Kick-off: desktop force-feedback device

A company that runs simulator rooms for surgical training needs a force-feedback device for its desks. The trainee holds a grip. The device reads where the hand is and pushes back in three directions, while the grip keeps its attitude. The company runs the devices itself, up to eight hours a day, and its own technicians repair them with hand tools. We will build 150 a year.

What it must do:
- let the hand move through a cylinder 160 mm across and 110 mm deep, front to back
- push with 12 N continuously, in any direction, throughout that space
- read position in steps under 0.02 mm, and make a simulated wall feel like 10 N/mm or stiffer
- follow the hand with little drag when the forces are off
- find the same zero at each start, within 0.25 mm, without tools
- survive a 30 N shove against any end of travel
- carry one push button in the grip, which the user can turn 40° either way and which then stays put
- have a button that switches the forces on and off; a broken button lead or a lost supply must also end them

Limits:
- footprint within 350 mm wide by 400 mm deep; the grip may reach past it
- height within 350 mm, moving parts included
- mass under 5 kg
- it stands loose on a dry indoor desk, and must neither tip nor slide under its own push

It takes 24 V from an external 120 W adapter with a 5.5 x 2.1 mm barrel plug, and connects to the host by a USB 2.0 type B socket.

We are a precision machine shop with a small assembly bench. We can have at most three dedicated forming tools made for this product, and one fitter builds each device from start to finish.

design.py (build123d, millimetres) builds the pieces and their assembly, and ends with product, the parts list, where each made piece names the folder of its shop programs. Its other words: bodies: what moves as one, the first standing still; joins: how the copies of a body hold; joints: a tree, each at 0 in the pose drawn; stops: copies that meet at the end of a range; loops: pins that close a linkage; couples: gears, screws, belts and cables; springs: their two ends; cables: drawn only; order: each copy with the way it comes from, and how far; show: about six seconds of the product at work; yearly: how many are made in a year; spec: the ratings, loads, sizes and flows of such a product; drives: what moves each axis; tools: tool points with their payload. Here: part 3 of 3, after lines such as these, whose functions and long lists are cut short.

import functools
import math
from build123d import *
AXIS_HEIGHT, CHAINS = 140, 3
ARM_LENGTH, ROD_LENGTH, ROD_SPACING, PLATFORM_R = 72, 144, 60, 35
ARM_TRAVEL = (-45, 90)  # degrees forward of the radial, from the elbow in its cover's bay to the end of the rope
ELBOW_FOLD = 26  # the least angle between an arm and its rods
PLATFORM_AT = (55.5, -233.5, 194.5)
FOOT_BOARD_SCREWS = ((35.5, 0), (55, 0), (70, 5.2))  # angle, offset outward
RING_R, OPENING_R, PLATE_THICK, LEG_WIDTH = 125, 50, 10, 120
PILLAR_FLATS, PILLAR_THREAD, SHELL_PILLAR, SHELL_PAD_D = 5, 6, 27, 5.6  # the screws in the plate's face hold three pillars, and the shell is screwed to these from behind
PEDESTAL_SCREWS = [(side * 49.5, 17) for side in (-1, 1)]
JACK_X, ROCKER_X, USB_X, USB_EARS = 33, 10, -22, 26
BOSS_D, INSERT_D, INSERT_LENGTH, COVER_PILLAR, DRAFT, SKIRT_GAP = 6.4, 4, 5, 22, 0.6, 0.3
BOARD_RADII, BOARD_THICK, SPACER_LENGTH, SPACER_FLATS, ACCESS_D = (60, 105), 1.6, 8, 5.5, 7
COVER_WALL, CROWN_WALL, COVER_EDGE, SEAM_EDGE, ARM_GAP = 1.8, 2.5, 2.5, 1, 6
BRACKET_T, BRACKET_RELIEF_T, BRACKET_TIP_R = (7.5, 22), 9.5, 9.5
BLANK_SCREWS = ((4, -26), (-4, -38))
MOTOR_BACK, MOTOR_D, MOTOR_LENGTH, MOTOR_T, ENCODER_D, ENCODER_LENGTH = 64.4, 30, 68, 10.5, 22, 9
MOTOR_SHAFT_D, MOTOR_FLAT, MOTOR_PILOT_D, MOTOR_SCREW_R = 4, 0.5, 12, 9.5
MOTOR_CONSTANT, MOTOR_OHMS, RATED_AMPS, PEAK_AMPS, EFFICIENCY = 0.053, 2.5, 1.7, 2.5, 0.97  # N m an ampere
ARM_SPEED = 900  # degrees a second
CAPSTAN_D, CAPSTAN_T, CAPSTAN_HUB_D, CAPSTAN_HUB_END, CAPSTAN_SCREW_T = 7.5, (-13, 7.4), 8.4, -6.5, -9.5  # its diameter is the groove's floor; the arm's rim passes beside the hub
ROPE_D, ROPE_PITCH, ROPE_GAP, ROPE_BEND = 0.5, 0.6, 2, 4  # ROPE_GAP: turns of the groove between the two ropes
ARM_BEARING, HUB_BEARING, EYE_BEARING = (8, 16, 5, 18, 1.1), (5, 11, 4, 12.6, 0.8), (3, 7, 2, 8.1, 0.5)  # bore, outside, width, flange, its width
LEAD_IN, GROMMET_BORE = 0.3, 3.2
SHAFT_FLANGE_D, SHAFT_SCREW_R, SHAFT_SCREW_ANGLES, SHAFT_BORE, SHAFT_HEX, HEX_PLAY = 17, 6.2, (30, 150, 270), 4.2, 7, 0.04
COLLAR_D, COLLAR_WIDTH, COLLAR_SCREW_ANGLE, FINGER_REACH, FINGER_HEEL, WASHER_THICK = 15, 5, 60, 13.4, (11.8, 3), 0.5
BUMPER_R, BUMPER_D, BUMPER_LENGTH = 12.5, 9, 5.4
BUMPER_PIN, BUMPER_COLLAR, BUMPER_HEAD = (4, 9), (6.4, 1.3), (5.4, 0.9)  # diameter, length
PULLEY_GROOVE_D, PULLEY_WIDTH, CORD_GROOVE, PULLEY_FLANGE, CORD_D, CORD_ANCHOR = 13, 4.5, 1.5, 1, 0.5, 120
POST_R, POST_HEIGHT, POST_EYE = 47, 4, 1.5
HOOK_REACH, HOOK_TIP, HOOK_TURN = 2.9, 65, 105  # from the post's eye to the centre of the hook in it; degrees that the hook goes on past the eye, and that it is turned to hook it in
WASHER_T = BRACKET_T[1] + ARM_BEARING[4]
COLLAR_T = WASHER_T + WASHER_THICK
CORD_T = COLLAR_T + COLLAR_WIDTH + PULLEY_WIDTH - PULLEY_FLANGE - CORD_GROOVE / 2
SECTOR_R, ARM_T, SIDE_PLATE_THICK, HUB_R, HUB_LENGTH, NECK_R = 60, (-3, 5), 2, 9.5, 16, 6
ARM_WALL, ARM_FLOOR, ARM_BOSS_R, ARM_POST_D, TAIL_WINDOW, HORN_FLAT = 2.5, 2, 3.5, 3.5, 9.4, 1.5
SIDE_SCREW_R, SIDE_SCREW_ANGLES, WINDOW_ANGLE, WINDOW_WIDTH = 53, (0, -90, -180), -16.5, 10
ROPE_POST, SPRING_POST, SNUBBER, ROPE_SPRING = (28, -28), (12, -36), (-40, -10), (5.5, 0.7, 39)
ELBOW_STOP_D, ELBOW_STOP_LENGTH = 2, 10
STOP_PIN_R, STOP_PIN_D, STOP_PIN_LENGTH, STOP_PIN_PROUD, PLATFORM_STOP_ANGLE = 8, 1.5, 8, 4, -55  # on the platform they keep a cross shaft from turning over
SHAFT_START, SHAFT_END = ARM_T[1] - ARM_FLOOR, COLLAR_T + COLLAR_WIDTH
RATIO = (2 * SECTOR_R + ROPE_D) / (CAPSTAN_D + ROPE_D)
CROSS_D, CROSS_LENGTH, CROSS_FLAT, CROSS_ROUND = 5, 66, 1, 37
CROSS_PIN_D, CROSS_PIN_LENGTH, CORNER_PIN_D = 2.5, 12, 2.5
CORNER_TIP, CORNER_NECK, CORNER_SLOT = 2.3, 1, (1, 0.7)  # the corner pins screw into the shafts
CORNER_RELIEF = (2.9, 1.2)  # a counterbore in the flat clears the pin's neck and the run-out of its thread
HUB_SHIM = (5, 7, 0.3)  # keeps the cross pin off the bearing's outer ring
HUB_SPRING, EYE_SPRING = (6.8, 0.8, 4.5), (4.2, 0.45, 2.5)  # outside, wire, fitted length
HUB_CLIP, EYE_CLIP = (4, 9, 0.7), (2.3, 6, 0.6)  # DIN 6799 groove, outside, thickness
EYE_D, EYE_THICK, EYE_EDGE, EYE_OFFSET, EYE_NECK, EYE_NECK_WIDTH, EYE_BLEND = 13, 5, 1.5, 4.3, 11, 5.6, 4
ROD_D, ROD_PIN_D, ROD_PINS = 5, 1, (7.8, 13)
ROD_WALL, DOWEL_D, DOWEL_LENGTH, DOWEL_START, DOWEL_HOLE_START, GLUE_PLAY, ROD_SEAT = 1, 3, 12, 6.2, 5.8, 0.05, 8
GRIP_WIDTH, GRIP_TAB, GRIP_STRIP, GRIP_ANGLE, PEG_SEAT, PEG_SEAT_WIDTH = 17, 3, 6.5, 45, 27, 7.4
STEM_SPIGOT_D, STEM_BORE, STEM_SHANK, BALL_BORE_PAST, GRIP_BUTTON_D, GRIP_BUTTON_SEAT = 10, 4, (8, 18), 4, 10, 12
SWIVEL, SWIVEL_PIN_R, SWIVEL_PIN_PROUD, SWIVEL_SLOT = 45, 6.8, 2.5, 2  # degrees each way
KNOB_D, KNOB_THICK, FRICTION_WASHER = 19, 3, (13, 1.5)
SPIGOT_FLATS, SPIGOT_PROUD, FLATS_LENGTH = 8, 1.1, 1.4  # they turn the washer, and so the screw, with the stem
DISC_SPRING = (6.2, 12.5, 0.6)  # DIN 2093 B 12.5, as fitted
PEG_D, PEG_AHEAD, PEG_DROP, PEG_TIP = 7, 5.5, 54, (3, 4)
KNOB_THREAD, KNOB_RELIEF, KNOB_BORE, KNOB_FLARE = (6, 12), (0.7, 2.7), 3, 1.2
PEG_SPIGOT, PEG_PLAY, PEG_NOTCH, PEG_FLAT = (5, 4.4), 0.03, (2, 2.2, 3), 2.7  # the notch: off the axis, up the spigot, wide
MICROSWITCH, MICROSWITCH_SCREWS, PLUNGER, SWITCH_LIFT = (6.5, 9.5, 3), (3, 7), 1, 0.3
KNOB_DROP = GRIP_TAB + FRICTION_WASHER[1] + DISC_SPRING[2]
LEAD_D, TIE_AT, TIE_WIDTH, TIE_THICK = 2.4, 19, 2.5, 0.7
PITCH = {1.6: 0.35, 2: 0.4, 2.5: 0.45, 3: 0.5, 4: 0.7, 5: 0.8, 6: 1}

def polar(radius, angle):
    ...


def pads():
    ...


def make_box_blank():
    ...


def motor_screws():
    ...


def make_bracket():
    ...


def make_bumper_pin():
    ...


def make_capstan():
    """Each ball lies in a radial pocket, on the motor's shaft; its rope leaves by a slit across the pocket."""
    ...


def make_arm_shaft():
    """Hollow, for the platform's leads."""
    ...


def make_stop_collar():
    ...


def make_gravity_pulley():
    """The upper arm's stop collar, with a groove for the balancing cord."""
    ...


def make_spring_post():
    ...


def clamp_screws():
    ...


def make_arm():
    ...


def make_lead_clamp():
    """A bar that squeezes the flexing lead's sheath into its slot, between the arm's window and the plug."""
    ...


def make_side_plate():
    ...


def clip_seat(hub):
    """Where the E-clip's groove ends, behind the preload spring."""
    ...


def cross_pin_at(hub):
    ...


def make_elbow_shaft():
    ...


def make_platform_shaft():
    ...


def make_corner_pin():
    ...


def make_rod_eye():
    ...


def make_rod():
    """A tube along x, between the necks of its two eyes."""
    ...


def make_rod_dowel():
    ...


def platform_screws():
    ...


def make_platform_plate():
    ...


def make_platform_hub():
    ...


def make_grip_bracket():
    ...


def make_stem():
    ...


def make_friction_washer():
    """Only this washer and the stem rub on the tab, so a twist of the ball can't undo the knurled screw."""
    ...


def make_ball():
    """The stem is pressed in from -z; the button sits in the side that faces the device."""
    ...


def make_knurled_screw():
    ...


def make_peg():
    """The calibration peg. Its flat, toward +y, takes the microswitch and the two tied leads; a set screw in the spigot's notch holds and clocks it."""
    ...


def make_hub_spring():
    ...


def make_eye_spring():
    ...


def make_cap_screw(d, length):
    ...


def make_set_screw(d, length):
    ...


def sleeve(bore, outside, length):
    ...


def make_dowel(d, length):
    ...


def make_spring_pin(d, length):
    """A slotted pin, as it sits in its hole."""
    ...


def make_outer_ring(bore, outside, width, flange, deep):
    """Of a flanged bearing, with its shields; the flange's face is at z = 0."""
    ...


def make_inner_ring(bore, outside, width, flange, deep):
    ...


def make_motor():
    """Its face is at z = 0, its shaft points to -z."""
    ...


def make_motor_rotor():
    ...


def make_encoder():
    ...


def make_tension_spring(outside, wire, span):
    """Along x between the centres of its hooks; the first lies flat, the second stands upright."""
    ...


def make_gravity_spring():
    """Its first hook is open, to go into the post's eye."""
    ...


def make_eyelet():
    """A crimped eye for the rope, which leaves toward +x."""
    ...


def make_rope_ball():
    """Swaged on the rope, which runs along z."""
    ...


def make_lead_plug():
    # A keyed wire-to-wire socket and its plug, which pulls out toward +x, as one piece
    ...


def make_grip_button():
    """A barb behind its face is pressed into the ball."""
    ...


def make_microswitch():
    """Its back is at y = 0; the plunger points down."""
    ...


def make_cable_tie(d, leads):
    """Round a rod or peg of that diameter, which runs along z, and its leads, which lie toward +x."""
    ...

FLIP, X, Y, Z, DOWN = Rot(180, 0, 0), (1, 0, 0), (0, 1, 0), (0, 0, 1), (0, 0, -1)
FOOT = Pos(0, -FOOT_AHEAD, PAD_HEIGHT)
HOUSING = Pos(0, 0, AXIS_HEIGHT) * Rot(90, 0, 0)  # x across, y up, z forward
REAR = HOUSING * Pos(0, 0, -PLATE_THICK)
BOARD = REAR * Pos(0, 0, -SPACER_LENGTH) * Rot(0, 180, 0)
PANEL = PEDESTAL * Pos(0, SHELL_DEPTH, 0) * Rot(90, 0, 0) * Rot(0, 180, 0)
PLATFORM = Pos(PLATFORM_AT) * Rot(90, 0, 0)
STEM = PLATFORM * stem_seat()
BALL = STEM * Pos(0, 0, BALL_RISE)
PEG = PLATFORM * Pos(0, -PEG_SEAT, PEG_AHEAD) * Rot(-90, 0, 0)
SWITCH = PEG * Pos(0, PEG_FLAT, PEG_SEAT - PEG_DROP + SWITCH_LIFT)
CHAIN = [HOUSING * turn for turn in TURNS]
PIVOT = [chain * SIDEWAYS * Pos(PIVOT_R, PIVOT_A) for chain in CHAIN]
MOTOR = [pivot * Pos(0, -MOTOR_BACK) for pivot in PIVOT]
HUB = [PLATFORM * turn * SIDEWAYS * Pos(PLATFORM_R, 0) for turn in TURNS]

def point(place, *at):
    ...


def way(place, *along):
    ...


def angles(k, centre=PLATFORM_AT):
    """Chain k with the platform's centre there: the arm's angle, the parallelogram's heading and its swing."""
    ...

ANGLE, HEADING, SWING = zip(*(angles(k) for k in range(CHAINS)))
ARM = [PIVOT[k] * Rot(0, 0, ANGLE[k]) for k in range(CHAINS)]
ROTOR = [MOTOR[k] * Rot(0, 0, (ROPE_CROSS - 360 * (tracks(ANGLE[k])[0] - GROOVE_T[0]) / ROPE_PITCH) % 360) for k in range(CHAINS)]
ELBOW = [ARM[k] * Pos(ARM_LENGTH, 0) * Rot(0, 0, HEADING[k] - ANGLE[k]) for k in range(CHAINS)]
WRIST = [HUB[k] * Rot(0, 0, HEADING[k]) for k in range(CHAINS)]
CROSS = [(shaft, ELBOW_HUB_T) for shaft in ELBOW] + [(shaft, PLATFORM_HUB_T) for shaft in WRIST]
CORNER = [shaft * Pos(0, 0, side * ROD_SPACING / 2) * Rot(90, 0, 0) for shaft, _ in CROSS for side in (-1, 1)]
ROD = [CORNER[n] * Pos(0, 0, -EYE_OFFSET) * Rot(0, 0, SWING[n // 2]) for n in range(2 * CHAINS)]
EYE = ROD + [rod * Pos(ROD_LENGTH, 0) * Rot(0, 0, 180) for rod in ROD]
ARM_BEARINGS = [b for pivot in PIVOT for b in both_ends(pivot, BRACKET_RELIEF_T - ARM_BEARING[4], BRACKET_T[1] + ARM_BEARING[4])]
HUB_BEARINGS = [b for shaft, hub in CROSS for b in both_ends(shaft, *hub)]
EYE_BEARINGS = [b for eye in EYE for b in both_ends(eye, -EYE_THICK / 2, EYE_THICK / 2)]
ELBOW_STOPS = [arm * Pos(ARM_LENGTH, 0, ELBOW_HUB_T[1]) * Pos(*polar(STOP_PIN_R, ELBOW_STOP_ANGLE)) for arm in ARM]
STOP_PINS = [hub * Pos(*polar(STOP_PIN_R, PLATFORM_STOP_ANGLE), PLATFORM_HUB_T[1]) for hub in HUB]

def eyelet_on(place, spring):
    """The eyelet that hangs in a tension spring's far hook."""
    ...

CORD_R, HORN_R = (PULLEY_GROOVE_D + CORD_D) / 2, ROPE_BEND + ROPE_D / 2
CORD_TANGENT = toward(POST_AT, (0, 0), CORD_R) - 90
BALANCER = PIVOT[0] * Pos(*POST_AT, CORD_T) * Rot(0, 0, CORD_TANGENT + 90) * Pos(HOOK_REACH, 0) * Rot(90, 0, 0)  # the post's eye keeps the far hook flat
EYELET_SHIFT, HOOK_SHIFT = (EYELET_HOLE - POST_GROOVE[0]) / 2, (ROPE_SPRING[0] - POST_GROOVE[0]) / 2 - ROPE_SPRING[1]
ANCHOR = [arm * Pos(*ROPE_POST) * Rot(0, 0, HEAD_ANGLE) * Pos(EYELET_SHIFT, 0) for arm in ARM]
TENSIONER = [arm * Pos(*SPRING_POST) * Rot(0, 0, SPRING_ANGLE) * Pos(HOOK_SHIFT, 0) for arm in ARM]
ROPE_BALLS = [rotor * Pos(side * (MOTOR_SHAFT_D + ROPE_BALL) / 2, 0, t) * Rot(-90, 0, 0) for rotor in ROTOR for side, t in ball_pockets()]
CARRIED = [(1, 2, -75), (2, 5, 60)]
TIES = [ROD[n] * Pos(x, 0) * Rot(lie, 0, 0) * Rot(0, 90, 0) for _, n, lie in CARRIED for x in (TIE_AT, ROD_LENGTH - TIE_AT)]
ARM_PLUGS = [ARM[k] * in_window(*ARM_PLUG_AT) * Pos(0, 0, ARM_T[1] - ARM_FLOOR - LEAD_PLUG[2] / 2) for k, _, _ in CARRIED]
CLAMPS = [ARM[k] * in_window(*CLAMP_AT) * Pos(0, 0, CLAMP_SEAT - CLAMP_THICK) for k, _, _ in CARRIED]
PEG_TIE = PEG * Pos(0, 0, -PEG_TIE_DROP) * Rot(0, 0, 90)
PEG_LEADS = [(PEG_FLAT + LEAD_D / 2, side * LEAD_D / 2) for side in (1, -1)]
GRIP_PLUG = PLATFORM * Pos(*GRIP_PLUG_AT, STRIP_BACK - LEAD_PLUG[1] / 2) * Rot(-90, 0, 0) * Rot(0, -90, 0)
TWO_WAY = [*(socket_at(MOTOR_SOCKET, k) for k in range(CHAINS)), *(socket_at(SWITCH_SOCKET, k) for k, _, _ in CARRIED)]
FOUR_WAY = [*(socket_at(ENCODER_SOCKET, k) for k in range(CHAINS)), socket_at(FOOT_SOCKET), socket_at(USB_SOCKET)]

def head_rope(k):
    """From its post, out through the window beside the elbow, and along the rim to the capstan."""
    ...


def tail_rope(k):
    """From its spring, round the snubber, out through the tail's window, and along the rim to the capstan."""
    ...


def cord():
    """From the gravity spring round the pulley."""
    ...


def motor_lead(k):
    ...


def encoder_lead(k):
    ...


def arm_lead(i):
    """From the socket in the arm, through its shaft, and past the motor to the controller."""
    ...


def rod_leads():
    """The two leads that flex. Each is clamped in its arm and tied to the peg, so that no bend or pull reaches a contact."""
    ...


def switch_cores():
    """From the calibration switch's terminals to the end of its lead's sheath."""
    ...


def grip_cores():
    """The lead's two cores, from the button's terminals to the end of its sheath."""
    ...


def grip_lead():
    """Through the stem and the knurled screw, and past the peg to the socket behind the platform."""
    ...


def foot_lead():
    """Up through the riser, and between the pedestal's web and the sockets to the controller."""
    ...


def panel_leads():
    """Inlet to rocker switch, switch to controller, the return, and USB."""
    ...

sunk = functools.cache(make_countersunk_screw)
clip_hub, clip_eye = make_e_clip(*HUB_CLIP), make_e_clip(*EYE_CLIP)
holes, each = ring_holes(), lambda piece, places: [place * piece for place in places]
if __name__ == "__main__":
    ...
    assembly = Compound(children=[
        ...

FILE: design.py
        *each(make_bracket(), PIVOT),  # Bracket
        *each(make_cap_screw(4, 16), (REAR * Pos(*p) * FLIP for p in holes["bracket"])),  # Bracket screw
        *each(make_dowel(3, 12), (HOUSING * Pos(*p, -7) for p in holes["dowel"])),  # Bracket dowel
        *each(make_box_blank(), (pivot * Pos(0, 0, ARM_GAP) for pivot in PIVOT)),  # Box blank
        *each(sunk(2, 6), (pivot * Pos(*p, ARM_GAP) * FLIP for pivot in PIVOT for p in BLANK_SCREWS)),  # Drive screw
        *each(sunk(2.5, 6), (pivot * Pos(*p, BRACKET_T[0]) * FLIP for pivot in PIVOT for p in motor_screws())),  # Motor screw
        *each(make_motor(), (motor * Pos(0, 0, MOTOR_T) for motor in MOTOR)),  # Motor
        *each(make_motor_rotor(), (rotor * Pos(0, 0, MOTOR_T) for rotor in ROTOR)),  # Motor rotor
        *each(make_encoder(), (motor * Pos(0, 0, MOTOR_T + MOTOR_LENGTH) for motor in MOTOR)),  # Encoder
        *each(make_capstan(), ROTOR),  # Capstan
        *each(make_set_screw(2.5, 2.5), (rotor * Pos(MOTOR_SHAFT_D / 2 - MOTOR_FLAT + 2.5, 0, CAPSTAN_SCREW_T) * Rot(0, 90, 0) for rotor in ROTOR)),  # Capstan screw
        *each(make_rope_ball(), ROPE_BALLS),  # Rope ball
        *each(make_outer_ring(*ARM_BEARING), ARM_BEARINGS),  # Arm bearing outer
        *each(make_inner_ring(*ARM_BEARING), ARM_BEARINGS),  # Arm bearing inner
        *each(make_bumper_pin(), (pivot * Pos(0, -BUMPER_R, BRACKET_T[1]) for pivot in PIVOT)),  # Bumper pin
        *each(sleeve(BUMPER_PIN[0] - 0.2, BUMPER_D, BUMPER_LENGTH), (pivot * Pos(0, -BUMPER_R, BRACKET_T[1] + BUMPER_COLLAR[1]) for pivot in PIVOT)),  # Bumper
        *each(make_arm_shaft(), ARM),  # Arm shaft
        *each(sleeve(GROMMET_BORE, SHAFT_BORE + 0.2, SHAFT_END - SHAFT_START), (ARM[k] * Pos(0, 0, SHAFT_START) for k, _, _ in CARRIED)),  # Grommet
        *each(make_cap_screw(2.5, 5), (arm * Pos(*polar(SHAFT_SCREW_R, a), ARM_T[1] - ARM_FLOOR) * FLIP for arm in ARM for a in SHAFT_SCREW_ANGLES)),  # Shaft screw
        *each(sleeve(8.2, 10.6, WASHER_THICK), (arm * Pos(0, 0, WASHER_T) for arm in ARM)),  # Wave washer
        ARM[0] * Pos(0, 0, COLLAR_T) * make_gravity_pulley(),  # Gravity pulley-1
        *each(make_stop_collar(), (arm * Pos(0, 0, COLLAR_T) for arm in ARM[1:])),  # Stop collar
        *each(make_set_screw(2.5, 4), (arm * Rot(0, 0, COLLAR_SCREW_ANGLE) * Pos((SHAFT_HEX - HEX_PLAY) / 2 + 4, 0, COLLAR_T + COLLAR_WIDTH / 2) * Rot(0, 90, 0) for arm in ARM)),  # Collar screw
        HOUSING * Pos(CORD_T, POST_R) * Rot(0, 0, 90) * make_spring_post(),  # Spring post-1
        BALANCER * make_gravity_spring(),  # Gravity spring-1
        *each(make_arm(), ARM),  # Arm
        *each(make_tension_spring(*ROPE_SPRING), TENSIONER),  # Rope spring
        *each(make_eyelet(), [*(eyelet_on(place, ROPE_SPRING) for place in TENSIONER), *ANCHOR]),  # Eyelet
        *each(make_lead_plug(), [*ARM_PLUGS, GRIP_PLUG]),  # Lead plug
        *each(make_lead_clamp(), CLAMPS),  # Lead clamp
        *each(sunk(2, 5), (clamp * Pos(*p) * FLIP for clamp in CLAMPS for p in clamp_screws())),  # Clamp screw
        *each(make_side_plate(), (arm * Pos(0, 0, ARM_T[0] - SIDE_PLATE_THICK) for arm in ARM)),  # Side plate
        *each(sunk(2.5, 6), (arm * Pos(*polar(SIDE_SCREW_R, a), ARM_T[0] - SIDE_PLATE_THICK) * FLIP for arm in ARM for a in SIDE_SCREW_ANGLES)),  # Side plate screw
        *each(make_outer_ring(*HUB_BEARING), HUB_BEARINGS),  # Hub bearing outer
        *each(make_inner_ring(*HUB_BEARING), HUB_BEARINGS),  # Hub bearing inner
        *each(make_spring_pin(ELBOW_STOP_D, ELBOW_STOP_LENGTH), (place * Pos(0, 0, STOP_PIN_PROUD - ELBOW_STOP_LENGTH) for place in ELBOW_STOPS)),  # Elbow stop pin

        *each(make_spring_pin(STOP_PIN_D, STOP_PIN_LENGTH), [*(place * Pos(0, 0, STOP_PIN_PROUD - STOP_PIN_LENGTH) for place in STOP_PINS), STEM * Pos(0, SWIVEL_PIN_R, -SWIVEL_PIN_PROUD)]),  # Stop pin
        *each(make_elbow_shaft(), ELBOW),  # Elbow shaft
        *each(make_platform_shaft(), WRIST),  # Platform shaft
        *each(make_dowel(CROSS_PIN_D, CROSS_PIN_LENGTH), (shaft * Pos(0, -CROSS_D / 2, cross_pin_at(hub)) * Rot(-90, 0, 0) for shaft, hub in CROSS)),  # Cross pin
        *each(sleeve(*HUB_SHIM), (shaft * Pos(0, 0, hub[1]) for shaft, hub in CROSS)),  # Hub shim
        *each(make_hub_spring(), (shaft * Pos(0, 0, clip_seat(hub)) for shaft, hub in CROSS)),  # Hub spring
        *each(clip_hub, (shaft * Pos(0, 0, clip_seat(hub) - HUB_CLIP[2]) for shaft, hub in CROSS)),  # Hub clip
        *each(make_corner_pin(), CORNER),  # Corner pin
        *each(make_rod_eye(), EYE),  # Rod eye
        *each(make_outer_ring(*EYE_BEARING), EYE_BEARINGS),  # Eye bearing outer
        *each(make_inner_ring(*EYE_BEARING), EYE_BEARINGS),  # Eye bearing inner
        *each(make_eye_spring(), (eye * Pos(0, 0, -EYE_THICK / 2 - EYE_SPRING[2]) for eye in EYE)),  # Eye spring
        *each(clip_eye, (eye * Pos(0, 0, -EYE_THICK / 2 - EYE_SPRING[2] - EYE_CLIP[2]) for eye in EYE)),  # Eye clip
        *each(make_rod_dowel(), (eye * Pos(DOWEL_START, 0) * Rot(0, 90, 0) for eye in EYE)),  # Rod dowel
        *each(make_spring_pin(ROD_PIN_D, ROD_D), (eye * Pos(x, 0, -ROD_D / 2) for eye in EYE for x in ROD_PINS)),  # Rod pin
        *each(make_rod(), (rod * Pos(ROD_LENGTH / 2, 0) for rod in ROD)),  # Rod
        *each(make_cable_tie(ROD_D, [((ROD_D + LEAD_D) / 2, 0)]), TIES),  # Cable tie
        *each(make_platform_hub(), HUB),  # Platform hub
        PLATFORM * Pos(0, 0, HUB_R) * make_platform_plate(),  # Platform plate-1
        *each(sunk(2.5, 8), (PLATFORM * Pos(*p, HUB_R) for p in platform_screws())),  # Platform screw
        PLATFORM * make_grip_bracket(),  # Grip bracket-1
        PEG * make_peg(),  # Peg-1
        PEG * Pos(0, PEG_NOTCH[0] + 4, PEG_NOTCH[1]) * Rot(-90, 0, 0) * make_set_screw(2.5, 4),  # Peg screw-1
        PEG_TIE * make_cable_tie(PEG_D, PEG_LEADS),  # Peg tie-1
        SWITCH * make_microswitch(),  # Calibration switch-1
        *each(make_cap_screw(1.6, 6), (SWITCH * Pos(0, MICROSWITCH[2], z) * Rot(-90, 0, 0) for z in MICROSWITCH_SCREWS)),  # Switch screw
        STEM * make_stem(),  # Stem-1
        STEM * Pos(0, 0, -GRIP_TAB - FRICTION_WASHER[1]) * make_friction_washer(),  # Friction washer-1
        STEM * Pos(0, 0, -KNOB_DROP) * sleeve(*DISC_SPRING),  # Disc spring-1
        STEM * Pos(0, 0, -KNOB_DROP) * make_knurled_screw(),  # Knurled screw-1
        BALL * make_ball(),  # Ball-1
        BALL * Pos(0, GRIP_BUTTON_SEAT) * Rot(-90, 0, 0) * make_grip_button(),  # Grip button-1
    ])


# ---------------------------------------------------------------- product
def some(name, *numbers):
    return [f"{name}-{n}" for n in numbers]


def nth(name, k, count=1):
    """The copies that belong to the k-th unit, which has count of them."""
    return some(name, *range(k * count + 1, (k + 1) * count + 1))


def every(name, count):
    return nth(name, 0, count)


def made(name, material, finish, **more):
    return {name: {"folder": name.lower().replace(" ", "_"), "material": material, "finish": finish, **more}}


def bought(name, what, **more):
    return {name: {"bought": what, **more}}


def bearing(name, what, grams):
    return {**bought(f"{name} bearing outer", what, material="steel", finish="steel", grams=grams * 0.7), **bought(f"{name} bearing inner", what, material="steel", finish="steel", grams=grams * 0.3)}


def thread(d, start, end, male=False):
    return {"male": male, "d": d, "pitch": PITCH[d], "from": list(start), "to": list(end)}


def spacer_threads(length):
    return [thread(3, (0, 0, 0), (0, 0, -PILLAR_THREAD), True), thread(3, (0, 0, length), (0, 0, length - PILLAR_THREAD))]


ALUMINIUM, STAINLESS = "aluminium 6061-T6", "stainless steel 303"
SHAFT_STEEL = "stainless steel 420"  # bar bought quenched and tempered (QT800), which yields at 600 MPa
SATIN, POLISHED, BLACK = "#a9aaad anodised aluminium", "polished aluminium", "#1d2022 paint"
MOTOR_NAME = "coreless DC motor 30 x 68, 90 mNm at 1.7 A, 2.5 ohm, with 1024-line encoder"
CORNER_THREADS = [thread(CORNER_PIN_D, (0, CROSS_FLAT - CORNER_RELIEF[1], side * ROD_SPACING / 2), (0, -CROSS_D / 2, side * ROD_SPACING / 2)) for side in (-1, 1)]
pieces = {
    **made("Foot", ALUMINIUM, SATIN),
    **made("Sole", "ABS", "black plastic"),
    **made("Pedestal", ALUMINIUM, SATIN),
    **made("Ring plate", ALUMINIUM, SATIN, threads=[thread(3, (CORD_T, POST_R, 0), (CORD_T, POST_R, -PLATE_THICK))]),
    **made("Rear shell", "ABS", BLACK),
    **made("Front cover", "ABS", BLACK),
    **made("Slot guard", "PA12", BLACK),
    **made("Box blank", "aluminium 5052-H32", BLACK),
    **made("Socket panel", "aluminium 5052-H32", BLACK),
    **made("Controller board", "FR4", "green"),
    **made("Button board", "FR4", "green"),
    **made("Bracket", ALUMINIUM, "aluminium"),
    **made("Capstan", STAINLESS, "stainless steel"),
    **made("Arm shaft", SHAFT_STEEL, "stainless steel"),
    **made("Gravity pulley", ALUMINIUM, "aluminium"),
    **made("Stop collar", ALUMINIUM, "aluminium"),
    **made("Spring post", STAINLESS, "stainless steel", threads=[thread(3, (0, 0, -1.2), (0, 0, -6), True)]),
    **made("Arm", ALUMINIUM, POLISHED),
    **made("Side plate", "aluminium 5052-H32", POLISHED),
    **made("Elbow shaft", SHAFT_STEEL, "stainless steel", threads=CORNER_THREADS),
    **made("Platform shaft", SHAFT_STEEL, "stainless steel", threads=CORNER_THREADS),
    **made("Corner pin", SHAFT_STEEL, "stainless steel", threads=[thread(CORNER_PIN_D, (0, 0, CORNER_NECK - CROSS_FLAT), (0, 0, CORNER_TIP), True)]),
    **made("Hub spring", "stainless steel 304", "stainless steel"),
    **made("Eye spring", "stainless steel 304", "stainless steel"),
    **made("Rod eye", ALUMINIUM, POLISHED),
    **made("Rod", ALUMINIUM, POLISHED),
    **made("Platform hub", ALUMINIUM, POLISHED),
    **made("Platform plate", ALUMINIUM, POLISHED),
    **made("Grip bracket", "aluminium 7075-T6", POLISHED),
    **made("Peg", SHAFT_STEEL, "polished stainless steel"),
    **made("Stem", ALUMINIUM, POLISHED, threads=[thread(6, (0, 0, -GRIP_TAB - SPIGOT_PROUD), (0, 0, 13 - GRIP_TAB - SPIGOT_PROUD))]),
    **made("Knurled screw", STAINLESS, "stainless steel", threads=[thread(6, (0, 0, KNOB_RELIEF[1]), (0, 0, KNOB_THREAD[1]), True)]),
    **made("Ball", "acetal (POM)", "#1d2022 plastic"),
    **made("Bumper pin", SHAFT_STEEL, "stainless steel"),
    **made("Lead clamp", "aluminium 5052-H32", "aluminium"),
    **made("Rod dowel", "aluminium 7075-T6", "aluminium"),
    **made("Friction washer", "stainless steel 304", "blackened steel"),
    **bought("Motor", MOTOR_NAME, finish="blackened steel", material="steel", grams=205, threads=[thread(2.5, (x, y + MOTOR_BACK, 0), (x, y + MOTOR_BACK, 4.5)) for x, y in motor_screws()]),
    **bought("Motor rotor", MOTOR_NAME, finish="steel", material="steel", grams=55),
    **bought("Encoder", MOTOR_NAME, finish="black plastic", material="PBT", grams=12),
    **bearing("Arm", "flanged ball bearing F688ZZ 8 x 16 x 5", 4.4),
    **bearing("Hub", "flanged ball bearing MF115ZZ 5 x 11 x 4", 1.7),
    **bearing("Eye", "flanged ball bearing F683 3 x 7 x 2", 0.4),
    **bought("Wave washer", "bearing preload wave spring washer 8.2 x 10.6, free height 1.2, 20 N", finish="steel", material="spring steel", grams=0.1),
    **bought("Gravity spring", "extension spring 0.9 x 7 x 35 with hooks, 1.1 N/mm", finish="steel", material="spring steel", grams=2.8),  # 14 to 32 N over the arm's travel
    **bought("Rope spring", "extension spring 0.7 x 5.5 x 28 with hooks, 0.85 N/mm", finish="steel", material="spring steel", grams=1.3),  # 15 N as fitted, so it is hooked on by hand
    **bought("Rope ball", "swaged ball end 1.6 for 0.5 mm wire rope", finish="stainless steel", material="stainless steel", grams=0.02),
    **bought("Disc spring", "disc spring DIN 2093 B 12.5, free height 0.85, 290 N", finish="blackened steel", material="spring steel", grams=0.4),
    **bought("Rod pin", "spring pin ISO 8752 1 x 5", finish="blackened steel", material="spring steel", grams=0.02),
    **bought("Hub shim", "shim washer 5 x 7 x 0.3", finish="stainless steel", material="stainless steel", grams=0.05),
    **bought("Stop pin", "spring pin ISO 8752 1.5 x 8, hardened stainless (type C)", finish="stainless steel", material="stainless steel 420", grams=0.07),
    **bought("Elbow stop pin", "spring pin ISO 8752 2 x 10, hardened stainless (type C)", finish="stainless steel", material="stainless steel 420", grams=0.15),
    **bought("Cross pin", "dowel pin ISO 8734 2.5 m6 x 12, hardened stainless (type C1)", finish="stainless steel", material="stainless steel 420", grams=0.45),
    **bought("Eyelet", "crimp eyelet for 0.5 mm wire rope", finish="stainless steel", material="stainless steel", grams=0.15),
    **bought("Bumper", "polyurethane rubber sleeve 3.8 x 9, 90 Shore A", finish="black rubber", material="rubber", grams=0.3),
    **bought("Grommet", "silicone rubber sleeve grommet 3.2 x 4.4", finish="grey rubber", material="silicone", grams=0.3),
    **bought("Cable tie", "cable tie 2.5 mm", finish="#e8e6dc plastic", material="PA6", grams=0.1),
    **bought("Peg tie", "cable tie 2.5 mm, black", finish="black plastic", material="PA6", grams=0.1),
    **bought("Force button", "momentary tact switch 6 x 6 (PTS645, surface mount) with metal cap, 50 mA", finish="stainless steel", material="PA6", grams=0.8),
    **bought("Lamp", "3 mm round LED, leads cropped, 2 V 5 mA", finish="clear", material="epoxy", grams=0.1),
    **bought("Grip button", "flush push switch 10 mm, 50 mA", finish="#1d2022 plastic", material="PA6", grams=2),
    **bought("Calibration switch", "ultra-miniature microswitch, 50 mA", finish="black plastic", material="PBT", grams=0.4),
    **bought("Two-way plug", "JST XH 2-way header and plug, 3 A", finish="white plastic", material="PA6", grams=0.4),
    **bought("Four-way plug", "JST XH 4-way header and plug, 3 A", finish="white plastic", material="PA6", grams=0.6),
    **bought("Supply plug", "JST VH 2-way header and plug, 10 A", finish="white plastic", material="PA6", grams=1.3),
    **bought("Lead plug", "JST PH 2-way wire-to-wire socket and plug, 2 A", finish="black plastic", material="PA6", grams=0.2),
    **bought("Shell pillar", "hexagon spacer M3 x 27, tapped through", finish="aluminium", material="aluminium", grams=1.2, threads=[thread(3, (0, 0, 0), (0, 0, SHELL_PILLAR))]),
    **bought("Cover pillar", "hexagon spacer M3 x 22, male and female", finish="aluminium", material="aluminium", grams=1.3, threads=spacer_threads(COVER_PILLAR)),
    **bought("USB socket", "USB 2.0 type B panel socket", finish="black plastic", material="PBT", grams=7, threads=[thread(3, (side * USB_EARS / 2, 0, 0), (side * USB_EARS / 2, 0, -5)) for side in (-1, 1)]),
    **bought("Spacer", "hexagon spacer M3 x 8, male and female", finish="brass", material="brass", grams=1.8, threads=spacer_threads(SPACER_LENGTH)),
    **{name: {"bought": what, **({"finish": "stainless steel"} if what.startswith("ISO") else {})} for name, what in {
        "Supply inlet": "JACK 5.5x2.1", "Inlet nut": "ISO4035 M8x1", "Power switch": "SWITCH rocker", "Insert": "INSERT M3x5", "Pad": "FOOT 12x2", "Magnet": "MAGNET 6x3",
        "Button board screw": "ISO7045 M2x3", "Foot screw": "ISO10642 M5x20", "Leg screw": "ISO10642 M4x16", "Shell screw": "ISO10642 M3x16", "Rear screw": "ISO10642 M3x8",
        "Cover screw": "ISO4762 M3x14", "Guard screw": "ISO7380 M3x8", "Panel screw": "ISO7380 M3x8", "Board screw": "ISO7380 M3x6",
        "Bracket screw": "ISO4762 M4x16", "Drive screw": "ISO10642 M2x6", "Capstan screw": "ISO4026 M2.5x2.5", "Shaft screw": "ISO4762 M2.5x5",
        "Collar screw": "ISO4026 M2.5x4", "Side plate screw": "ISO10642 M2.5x6", "Platform screw": "ISO10642 M2.5x8", "Switch screw": "ISO4762 M1.6x6",
        "Motor screw": "ISO10642 M2.5x6", "Clamp screw": "ISO10642 M2x5", "Peg screw": "ISO4026 M2.5x4", "Bracket dowel": "ISO2338 3x12",
        "Hub clip": "DIN6799 4", "Eye clip": "DIN6799 2.3"}.items()},
}


def cross_parts(n):
    """What turns with cross shaft n: the three elbows' come first, then the platform's."""
    shaft = f"Elbow shaft-{n + 1}" if n < CHAINS else f"Platform shaft-{n + 1 - CHAINS}"
    return [shaft, *nth("Cross pin", n), *nth("Hub shim", n), *nth("Hub spring", n), *nth("Hub clip", n), *nth("Hub bearing inner", n, 2),
            *nth("Corner pin", n, 2), *nth("Eye bearing inner", n, 4), *nth("Eye spring", n, 2), *nth("Eye clip", n, 2)]


def collar(k):
    return f"Stop collar-{k}" if k else "Gravity pulley-1"


def arm_torque(amps):
    return round(MOTOR_CONSTANT * amps * RATIO * EFFICIENCY, 2)


def hinge(name, on, place, **more):
    return {"name": name, "type": "hinge", "on": on, "moves": name, "at": point(place, 0, 0), "axis": way(place, *Z), **more}


def pin(first, second, place):
    return {"between": [first, second], "at": point(place, 0, 0), "axis": way(place, *Z)}


def put(copies, place, along, travel):
    return {"put": copies if isinstance(copies, list) else [copies], "from": way(place, *along), "travel": travel}


def put_by(copies, place, *moves):
    """Several straight moves, from its place outward."""
    return {"put": copies, "path": [list(Vector(point(place, *move)) - place.position) for move in moves]}


def group(name, *steps):
    return {"group": name, "steps": list(steps)}


def first(*copies):
    return {"put": list(copies)}


def bearings(name, n, place, travel):
    """The n-th pair of flanged bearings, each from its own end of the bore."""
    return [put([f"{name} bearing outer-{2 * n + i}", f"{name} bearing inner-{2 * n + i}"], place, (0, 0, side), travel) for i, side in ((1, -1), (2, 1))]


RODS = 2 * CHAINS
bodies = {"frame": ["Foot-1"]}
joints, loops, couples, drives = [], [], [], []
joins = [["Sole-1", "Foot-1", "glue"], ["Magnet-1", "Foot-1", "glue"], ["Stem-1", "Ball-1", "press"], ["Grip button-1", "Ball-1", "press"], ["Stop pin-4", "Stem-1", "press"], ["Power switch-1", "Socket panel-1", "snap"]]
joins += [[pad, "Foot-1", "glue"] for pad in every("Pad", len(pads()))]
joins += [[part, "Button board-1", "solder"] for part in ("Force button-1", *every("Lamp", 2))]
joins += [[plug, "Controller board-1", "solder"] for plug in every("Two-way plug", len(TWO_WAY)) + every("Four-way plug", len(FOUR_WAY)) + ["Supply plug-1"]]
joins += [["Lead plug-3", "Grip bracket-1", "glue"], ["Peg tie-1", "Peg-1", "tie"]]
joins += [[dowel, "Ring plate-1", "press"] for dowel in every("Bracket dowel", 2 * CHAINS)]
for k in range(CHAINS):
    n, arm, rotor, elbow, wrist = k + 1, *(f"{name} {k + 1}" for name in ("arm", "rotor", "elbow", "wrist"))
    bodies[arm] = [f"Arm-{n}", f"Arm shaft-{n}", *nth("Shaft screw", k, 3), *nth("Arm bearing inner", k, 2), f"Wave washer-{n}", collar(k), f"Collar screw-{n}", f"Rope spring-{n}",
                   *some("Eyelet", n, n + CHAINS), f"Side plate-{n}", *nth("Side plate screw", k, 3), *nth("Hub bearing outer", k, 2), f"Elbow stop pin-{n}"]
    bodies[rotor] = [f"Motor rotor-{n}", f"Capstan-{n}", f"Capstan screw-{n}", *nth("Rope ball", k, 2)]
    bodies[elbow], bodies[wrist] = cross_parts(k), cross_parts(k + CHAINS)
    joints += [hinge(arm, "frame", PIVOT[k], range=[round(end - ANGLE[k], 1) for end in ARM_TRAVEL]), hinge(rotor, "frame", MOTOR[k]), hinge(elbow, arm, ELBOW[k])]
    for r in (2 * k, 2 * k + 1):
        ends = (r, r + RODS)
        bodies[f"rod {r + 1}"] = [f"Rod-{r + 1}", *(c for e in ends for c in (*nth("Rod eye", e), *nth("Rod dowel", e), *nth("Rod pin", e, 2), *nth("Eye bearing outer", e, 2)))]
        joints.append(hinge(f"rod {r + 1}", elbow, EYE[r]))
        joins += [[ring, f"Rod eye-{e + 1}", "press"] for e in ends for ring in nth("Eye bearing outer", e, 2)]
        joins += [[f"Rod dowel-{e + 1}", other, "glue"] for e in ends for other in (f"Rod eye-{e + 1}", f"Rod-{r + 1}")]
        joins += [[rod_pin, f"Rod dowel-{e + 1}", "press"] for e in ends for rod_pin in nth("Rod pin", e, 2)]
    joints.append(hinge(wrist, f"rod {2 * k + 1}", EYE[2 * k + RODS]))
    loops.append(pin(f"rod {2 * k + 2}", wrist, EYE[2 * k + 1 + RODS]))
    couples.append({"follows": rotor, "drive": arm, "ratio": -RATIO, "cable": True})
    drives.append({"joint": arm, "by": [f"Motor-{n}", f"Motor rotor-{n}"], "rated": arm_torque(RATED_AMPS), "peak": arm_torque(PEAK_AMPS), "speed": ARM_SPEED, "brake": False})
    joins += [[insert, f"Front cover-{n}", "press"] for insert in nth("Insert", k, 3)]
    joins += [[f"Bumper pin-{n}", f"Bracket-{n}", "press"], [f"Bumper-{n}", f"Bumper pin-{n}", "press"]]
    joins += [[f"Rope spring-{n}", other, "linked"] for other in (f"Arm-{n}", f"Eyelet-{n}")] + [[f"Eyelet-{n + CHAINS}", f"Arm-{n}", "linked"]]
    joins += [[ring, seat, "press"] for name, unit, seat in (("Arm", k, f"Bracket-{n}"), ("Hub", k, f"Arm-{n}"), ("Hub", k + CHAINS, f"Platform hub-{n}")) for ring in nth(f"{name} bearing outer", unit, 2)]
    joins += [[f"Elbow stop pin-{n}", f"Arm-{n}", "press"], [f"Stop pin-{n}", f"Platform hub-{n}", "press"]]
joins += [[f"Cross pin-{n + 1}", cross_parts(n)[0], "press"] for n in range(2 * CHAINS)]
for i, (k, r, _) in enumerate(CARRIED):
    bodies[f"arm {k + 1}"] += [f"Grommet-{i + 1}", f"Lead plug-{i + 1}", f"Lead clamp-{i + 1}", *nth("Clamp screw", i, 2)]
    joins += [[f"Grommet-{i + 1}", f"Arm shaft-{k + 1}", "press"], [f"Lead plug-{i + 1}", f"Arm-{k + 1}", "glue"]]
    bodies[f"rod {r + 1}"] += nth("Cable tie", i, 2)
    joins += [[tie, f"Rod-{r + 1}", "tie"] for tie in nth("Cable tie", i, 2)]
bodies["platform"] = ["Platform plate-1", *every("Platform hub", CHAINS), *every("Platform screw", 8), *nth("Hub bearing outer", 1, RODS), *every("Stop pin", CHAINS), "Grip bracket-1",
                      "Peg-1", "Peg screw-1", "Calibration switch-1", *every("Switch screw", 2), "Lead plug-3", "Peg tie-1"]
bodies["grip"] = ["Stem-1", "Friction washer-1", "Disc spring-1", "Knurled screw-1", "Ball-1", "Grip button-1", "Stop pin-4"]
joints += [
    hinge("platform", "wrist 1", HUB[0]),
    hinge("grip", "platform", STEM, range=[-SWIVEL, SWIVEL], holds_by=["Friction washer-1", "Grip bracket-1"]),
]
loops += [pin(f"wrist {k + 1}", "platform", HUB[k] * Pos(0, 0, side * (HUB_LENGTH - HUB_BEARING[2]) / 2)) for k in range(1, CHAINS) for side in (-1, 1)]  # one at each bearing


def arm_steps(k):
    n, arm = k + 1, ARM[k]
    return group(
        f"arm {n}", first(f"Arm-{n}"), put(f"Arm shaft-{n}", arm, Z, 15), put(nth("Shaft screw", k, 3), arm, DOWN, 15), put(f"Elbow stop pin-{n}", arm, Z, 10), *bearings("Hub", k, arm, 10),
        *(step for i, (chain, _, _) in enumerate(CARRIED) if chain == k for step in (
            put(f"Grommet-{i + 1}", arm, Z, 30), put(f"Lead plug-{i + 1}", arm, DOWN, 12), put(f"Lead clamp-{i + 1}", arm, DOWN, 12), put(nth("Clamp screw", i, 2), arm, DOWN, 12))))


def rope_steps(k):
    """With the arm on its bracket and still open, the head rope is set into the capstan, wound right on and hooked on its post.
    The tail rope is then set in and winds on as the other runs off, and its spring is pulled onto its own post."""
    n, arm = k + 1, ARM[k]
    return [{"put": nth("Rope ball", k, 2), "in_place": "wound"}, put_by([f"Eyelet-{n + CHAINS}"], ANCHOR[k], (-EYELET_SHIFT, 0, 0), (0, 0, -12)),
            put_by([f"Rope spring-{n}"], TENSIONER[k], (-HOOK_SHIFT, 0, 0), (0, 0, -12)), {"put": [f"Eyelet-{n}"], "in_place": "threaded"},
            put(f"Side plate-{n}", arm, DOWN, 15), put(nth("Side plate screw", k, 3), arm, DOWN, 12)]


def drive_steps(k):
    n, pivot = k + 1, PIVOT[k]
    return [arm_steps(k), group(
        f"drive {n}", first(f"Bracket-{n}"), *bearings("Arm", k, pivot, 12), put(f"Bumper pin-{n}", pivot, Z, 12), put(f"Bumper-{n}", pivot, Z, 10),
        put([f"Motor-{n}", f"Motor rotor-{n}", f"Encoder-{n}"], pivot, Z, 45), put(nth("Motor screw", k, 3), pivot, DOWN, 30),
        put(f"Capstan-{n}", pivot, DOWN, 25), put(f"Capstan screw-{n}", ROTOR[k], X, 20), put(f"Box blank-{n}", pivot, DOWN, 25), put(nth("Drive screw", k, 2), pivot, DOWN, 25),
        put(f"@arm {n}", pivot, DOWN, 50), put(f"Wave washer-{n}", pivot, Z, 12), put(collar(k), pivot, Z, 12), put(f"Collar screw-{n}", ARM[k], polar(1, COLLAR_SCREW_ANGLE), 12), *rope_steps(k)),
        put(f"@drive {n}", HOUSING, Z, 100), put(nth("Bracket screw", k, 2), HOUSING, DOWN, 25)]


def cross_steps(n):
    (shaft, _), name = CROSS[n], cross_parts(n)[0]
    return [group(f"cross {n + 1}", first(name), put(f"Cross pin-{n + 1}", shaft, Y, 15), put(f"Hub shim-{n + 1}", shaft, DOWN, 50), put(f"Corner pin-{2 * n + 2}", shaft, Y, 10)), put(f"@cross {n + 1}", shaft, Z, 50),
            put(f"Hub spring-{n + 1}", shaft, DOWN, 25), put(f"Hub clip-{n + 1}", shaft, (-1, 0, 0), 12), put(f"Corner pin-{2 * n + 1}", shaft, Y, 10)]


def rod_steps(r):
    ends = (r, r + RODS)
    eyes = [group(f"eye {e + 1}", first(f"Rod eye-{e + 1}"), *bearings("Eye", e, EYE[e], 6), put(f"Rod dowel-{e + 1}", EYE[e], X, 10), put(f"Rod pin-{2 * e + 1}", EYE[e], Z, 8)) for e in ends]
    pinned = [step for e in ends for step in (put(f"@eye {e + 1}", EYE[e], (-1, 0, 0), 12), put(f"Rod pin-{2 * e + 2}", EYE[e], Z, 8))]
    return [*eyes, group(f"rod {r + 1}", first(f"Rod-{r + 1}"), *pinned), put_by([f"@rod {r + 1}"], ROD[r], (0, 0, -9.6), (0, r % 2 * 24 - 12, 0), (0, 0, 120))]


def clip_steps(e):
    return [put(f"Eye spring-{e + 1}", EYE[e], DOWN, 6), put(f"Eye clip-{e + 1}", EYE[e], (-1, 0, 0), 10)]


# The leads through the arms' shafts and the knurled screw are threaded on the bench, before their contacts are clicked into the plugs.
# The flexing leads are plugged in and clamped while the arms are open; their other ends are connected and tied last.
# Every plug on the controller is pushed home in the open, before the rear shell goes on.
order = [
    first("Ring plate-1"), put(every("Bracket dowel", 2 * CHAINS), HOUSING, Z, 15),
    put("Pedestal-1", HOUSING, DOWN, 30), put(every("Leg screw", 4), HOUSING, Z, 25), put(every("Shell screw", CHAINS), HOUSING, Z, 25), put(every("Shell pillar", CHAINS), HOUSING, DOWN, 12),
    put(every("Slot guard", CHAINS), HOUSING, Z, 25), put(every("Guard screw", CHAINS), HOUSING, Z, 30),
    *(step for k in range(CHAINS) for step in drive_steps(k)),
    group("balancer", first("Spring post-1"), {**put("Gravity spring-1", HOUSING, Z, 12), "turn": {"at": point(BALANCER, 0, 0), "axis": way(BALANCER, *DOWN), "angle": HOOK_TURN}}),
    put_by(["@balancer"], HOUSING, (0, 0, 7), (20, 0, 0), (0, 0, 100)),
    *(step for k in range(CHAINS) for step in (
        group(f"cover {k + 1}", first(f"Front cover-{k + 1}"), put(nth("Insert", k, 3), HOUSING, DOWN, 35), put(nth("Cover pillar", k, 3), HOUSING, DOWN, 35)),
        put_by([f"@cover {k + 1}"], CHAIN[k], (0, 0, 50), (160, 20, 0)))),
    put(every("Cover screw", 3 * CHAINS), HOUSING, DOWN, 25), put(every("Spacer", 2 * CHAINS), HOUSING, DOWN, 15),
    group("controller", first("Controller board-1"), put(every("Two-way plug", len(TWO_WAY)) + every("Four-way plug", len(FOUR_WAY)) + ["Supply plug-1"], BOARD, Z, 10)),
    put("@controller", BOARD, Z, 30), put(every("Board screw", 2 * CHAINS), BOARD, Z, 20),
    group("button board", first("Button board-1"), put(["Force button-1", *every("Lamp", 2)], FOOT, Z, 10)),
    group("foot", first("Foot-1"), put("@button board", FOOT, DOWN, 12), put(every("Button board screw", len(FOOT_BOARD_SCREWS)), FOOT, DOWN, 10), put("Magnet-1", FOOT, DOWN, 10), put("Sole-1", FOOT, DOWN, 10), put(every("Pad", len(pads())), FOOT, DOWN, 10)),
    put("@foot", FOOT, DOWN, 25), put(every("Foot screw", len(PEDESTAL_SCREWS)), FOOT, DOWN, 30),
    group("panel", first("Socket panel-1"), put(["Supply inlet-1", "Power switch-1"], PANEL, Z, 22), put(["Inlet nut-1", "USB socket-1"], PANEL, DOWN, 22), put(some("Board screw", 7, 8), PANEL, Z, 10)),
    put("@panel", PANEL, Z, 25), put(every("Panel screw", 2), PANEL, Z, 15), put("Rear shell-1", HOUSING, DOWN, 45), put(every("Rear screw", CHAINS), HOUSING, DOWN, 12),
    *(step for k in range(CHAINS) for step in cross_steps(k)),
    *(group(f"hub {k + 1}", first(f"Platform hub-{k + 1}"), put(f"Stop pin-{k + 1}", HUB[k], Z, 10), *bearings("Hub", k + CHAINS, HUB[k], 10), *(s for s in cross_steps(k + CHAINS))) for k in range(CHAINS)),
    group("peg", first("Peg-1"), put("Calibration switch-1", PEG, Y, 10), put(every("Switch screw", 2), PEG, Y, 10)),
    group("ball", first("Stem-1"), put("Stop pin-4", STEM, DOWN, 10), put("Ball-1", STEM, Z, 22), put("Grip button-1", STEM, Y, 18)),
    group("platform", first("Platform plate-1"), *(put(f"@hub {k + 1}", PLATFORM, DOWN, 20) for k in range(CHAINS)), put(every("Platform screw", 6), PLATFORM, Z, 12),
          put_by(["Grip bracket-1"], PLATFORM, (0, -30, 0)), put(some("Platform screw", 7, 8), PLATFORM, Z, 12), put("Lead plug-3", PLATFORM, DOWN, 12)),
    *rod_steps(0), *rod_steps(1), *clip_steps(0), *clip_steps(1), put("@platform", ROD[0], Z, 12), *clip_steps(RODS), *clip_steps(RODS + 1),
    *(step for r in range(2, RODS) for step in (*rod_steps(r), *clip_steps(r), *clip_steps(r + RODS))),
    put("@ball", STEM, Z, 20), *(put(part, STEM, DOWN, 20) for part in ("Friction washer-1", "Disc spring-1", "Knurled screw-1")),
    put_by(["@peg"], PEG, (0, 0, -25), (0, -100, 0)), put_by(["Peg screw-1"], PEG, (0, 15, 0), (0, 0, -45), (0, -120, 0)),
    {"put": [*every("Cable tie", len(TIES)), "Peg tie-1"], "in_place": "tied"},
]


def move_to(x, ahead, up, seconds):
    """The three arm angles that bring the platform's centre there."""
    return {"move": {f"arm {k + 1}": round(angles(k, (x, -ahead, AXIS_HEIGHT + up))[0] - ANGLE[k], 1) for k in range(CHAINS)}, "seconds": seconds}


product = {
    "name": "Delta haptic force-feedback device",
    "yearly": 150,
    "pieces": pieces,
    "bodies": bodies,
    "joins": joins,
    "joints": joints,
    "stops": [
        *({"joint": f"arm {k + 1}", "at": round(end - ANGLE[k], 1), "between": [collar(k), f"Bumper-{k + 1}"]} for k in range(CHAINS) for end in ARM_TRAVEL),
        *({"joint": f"elbow {k + 1}", "at": round(180 - ELBOW_FOLD - HEADING[k] + ANGLE[k], 1), "between": [f"Cross pin-{k + 1}", f"Elbow stop pin-{k + 1}"]} for k in range(CHAINS)),
        *({"joint": "grip", "at": end, "between": ["Stop pin-4", "Grip bracket-1"]} for end in (-SWIVEL, SWIVEL)),
    ],
    "loops": loops,
    "couples": couples,
    "drives": drives,
    "springs": [{"copy": "Gravity spring-1", "from": ["frame", point(BALANCER, 0, 0)], "to": ["arm 1", point(PIVOT[0], *polar(CORD_R, CORD_TANGENT), CORD_T)]}],
    "tools": [{"on": "Ball-1", "at": point(BALL, 0, 0), "payload_kg": 1.2}],
    # Rails: 24 V 5 A from the external adapter, by inlet, rocker switch, 10 A plug, 6.3 A fuse and surge diode; 5 V 0.5 A and 3.3 V 0.25 A from regulators on the controller.
    # Motors 1 to 3: a bridge each, whose current the processor reads, with its sign, on a shunt in the motor's lead, and which limits it to 2.7 A; by a choke, a relay and a two-core lead.
    # All three stalled at their 2.5 A peak take 55 W, or 68 W hot; at rated current and top speed, 90 W. Each motor's 7 W leave by its bracket and the ring plate.
    # A hand that drives the motors backward feeds the 24 V rail, and the adapter takes nothing back: a chopper on the controller holds the rail to 26 V through two resistors.
    # Encoders 1 to 3: 5 V 20 mA, to the processor's quadrature timers, by a four-core lead each.
    # Calibration switch: an input, by the grey leads down the left chain. Grip button: an input, by the grey leads down the right chain.
    # Force button and two lamps: by the four-core lead under the foot. Each press toggles a latch on the button's own board, which starts off;
    # the latch closes the loop that wakes the bridges and lets the relays pull in. The processor reads the loop through 100k against its 10k pull-down, so it can't raise it over 0.3 V.
    # Latch off, lead broken or supply off: the relays part the motors from the bridges and put a resistor across each, which damps the arms. There is no brake.
    # Host: high-speed USB 2.0, by a screened four-core lead from the panel.
    "cables": [
        *({"d": ROPE_D, "finish": "dark steel", "through": rope(k)} for k in range(CHAINS) for rope in (head_rope, tail_rope)),
        {"d": CORD_D, "finish": "steel", "through": cord()},
        *({"d": 2.4, "finish": "black rubber", "through": motor_lead(k)} for k in range(CHAINS)),
        *({"d": 2.4, "finish": "grey rubber", "through": encoder_lead(k)} for k in range(CHAINS)),
        *({"d": LEAD_D, "finish": "#9b9c8f plastic", "through": lead} for lead in (*rod_leads(), arm_lead(0), arm_lead(1), grip_lead())),
        *({"d": 0.9, "finish": f"{colour} rubber", "through": core} for cores in (grip_cores(), switch_cores()) for colour, core in zip(("red", "black"), cores)),
        {"d": LEAD_D, "finish": "grey rubber", "through": foot_lead()},
        *({"d": d, "finish": f"{colour} rubber", "through": lead} for d, colour, lead in panel_leads()),
    ],
    "order": order,
    "show": [move_to(0, 215, 0, 0.8), move_to(0, 160, 0, 0.7), move_to(0, 265, 0, 0.9), *(move_to(x, 215, up, 0.35) for x, up in (polar(62, 90 + 45 * i) for i in range(9))), move_to(PLATFORM_AT[0], -PLATFORM_AT[1], PLATFORM_AT[2] - AXIS_HEIGHT, 0.6)],
    "spec": {"size": [None, 300, None], "grams": 3900, "volts": 24, "watts": 120, "loads": [{"on": "Ball-1", "newtons": 12, "way": [0, 1, 0]}]},
}
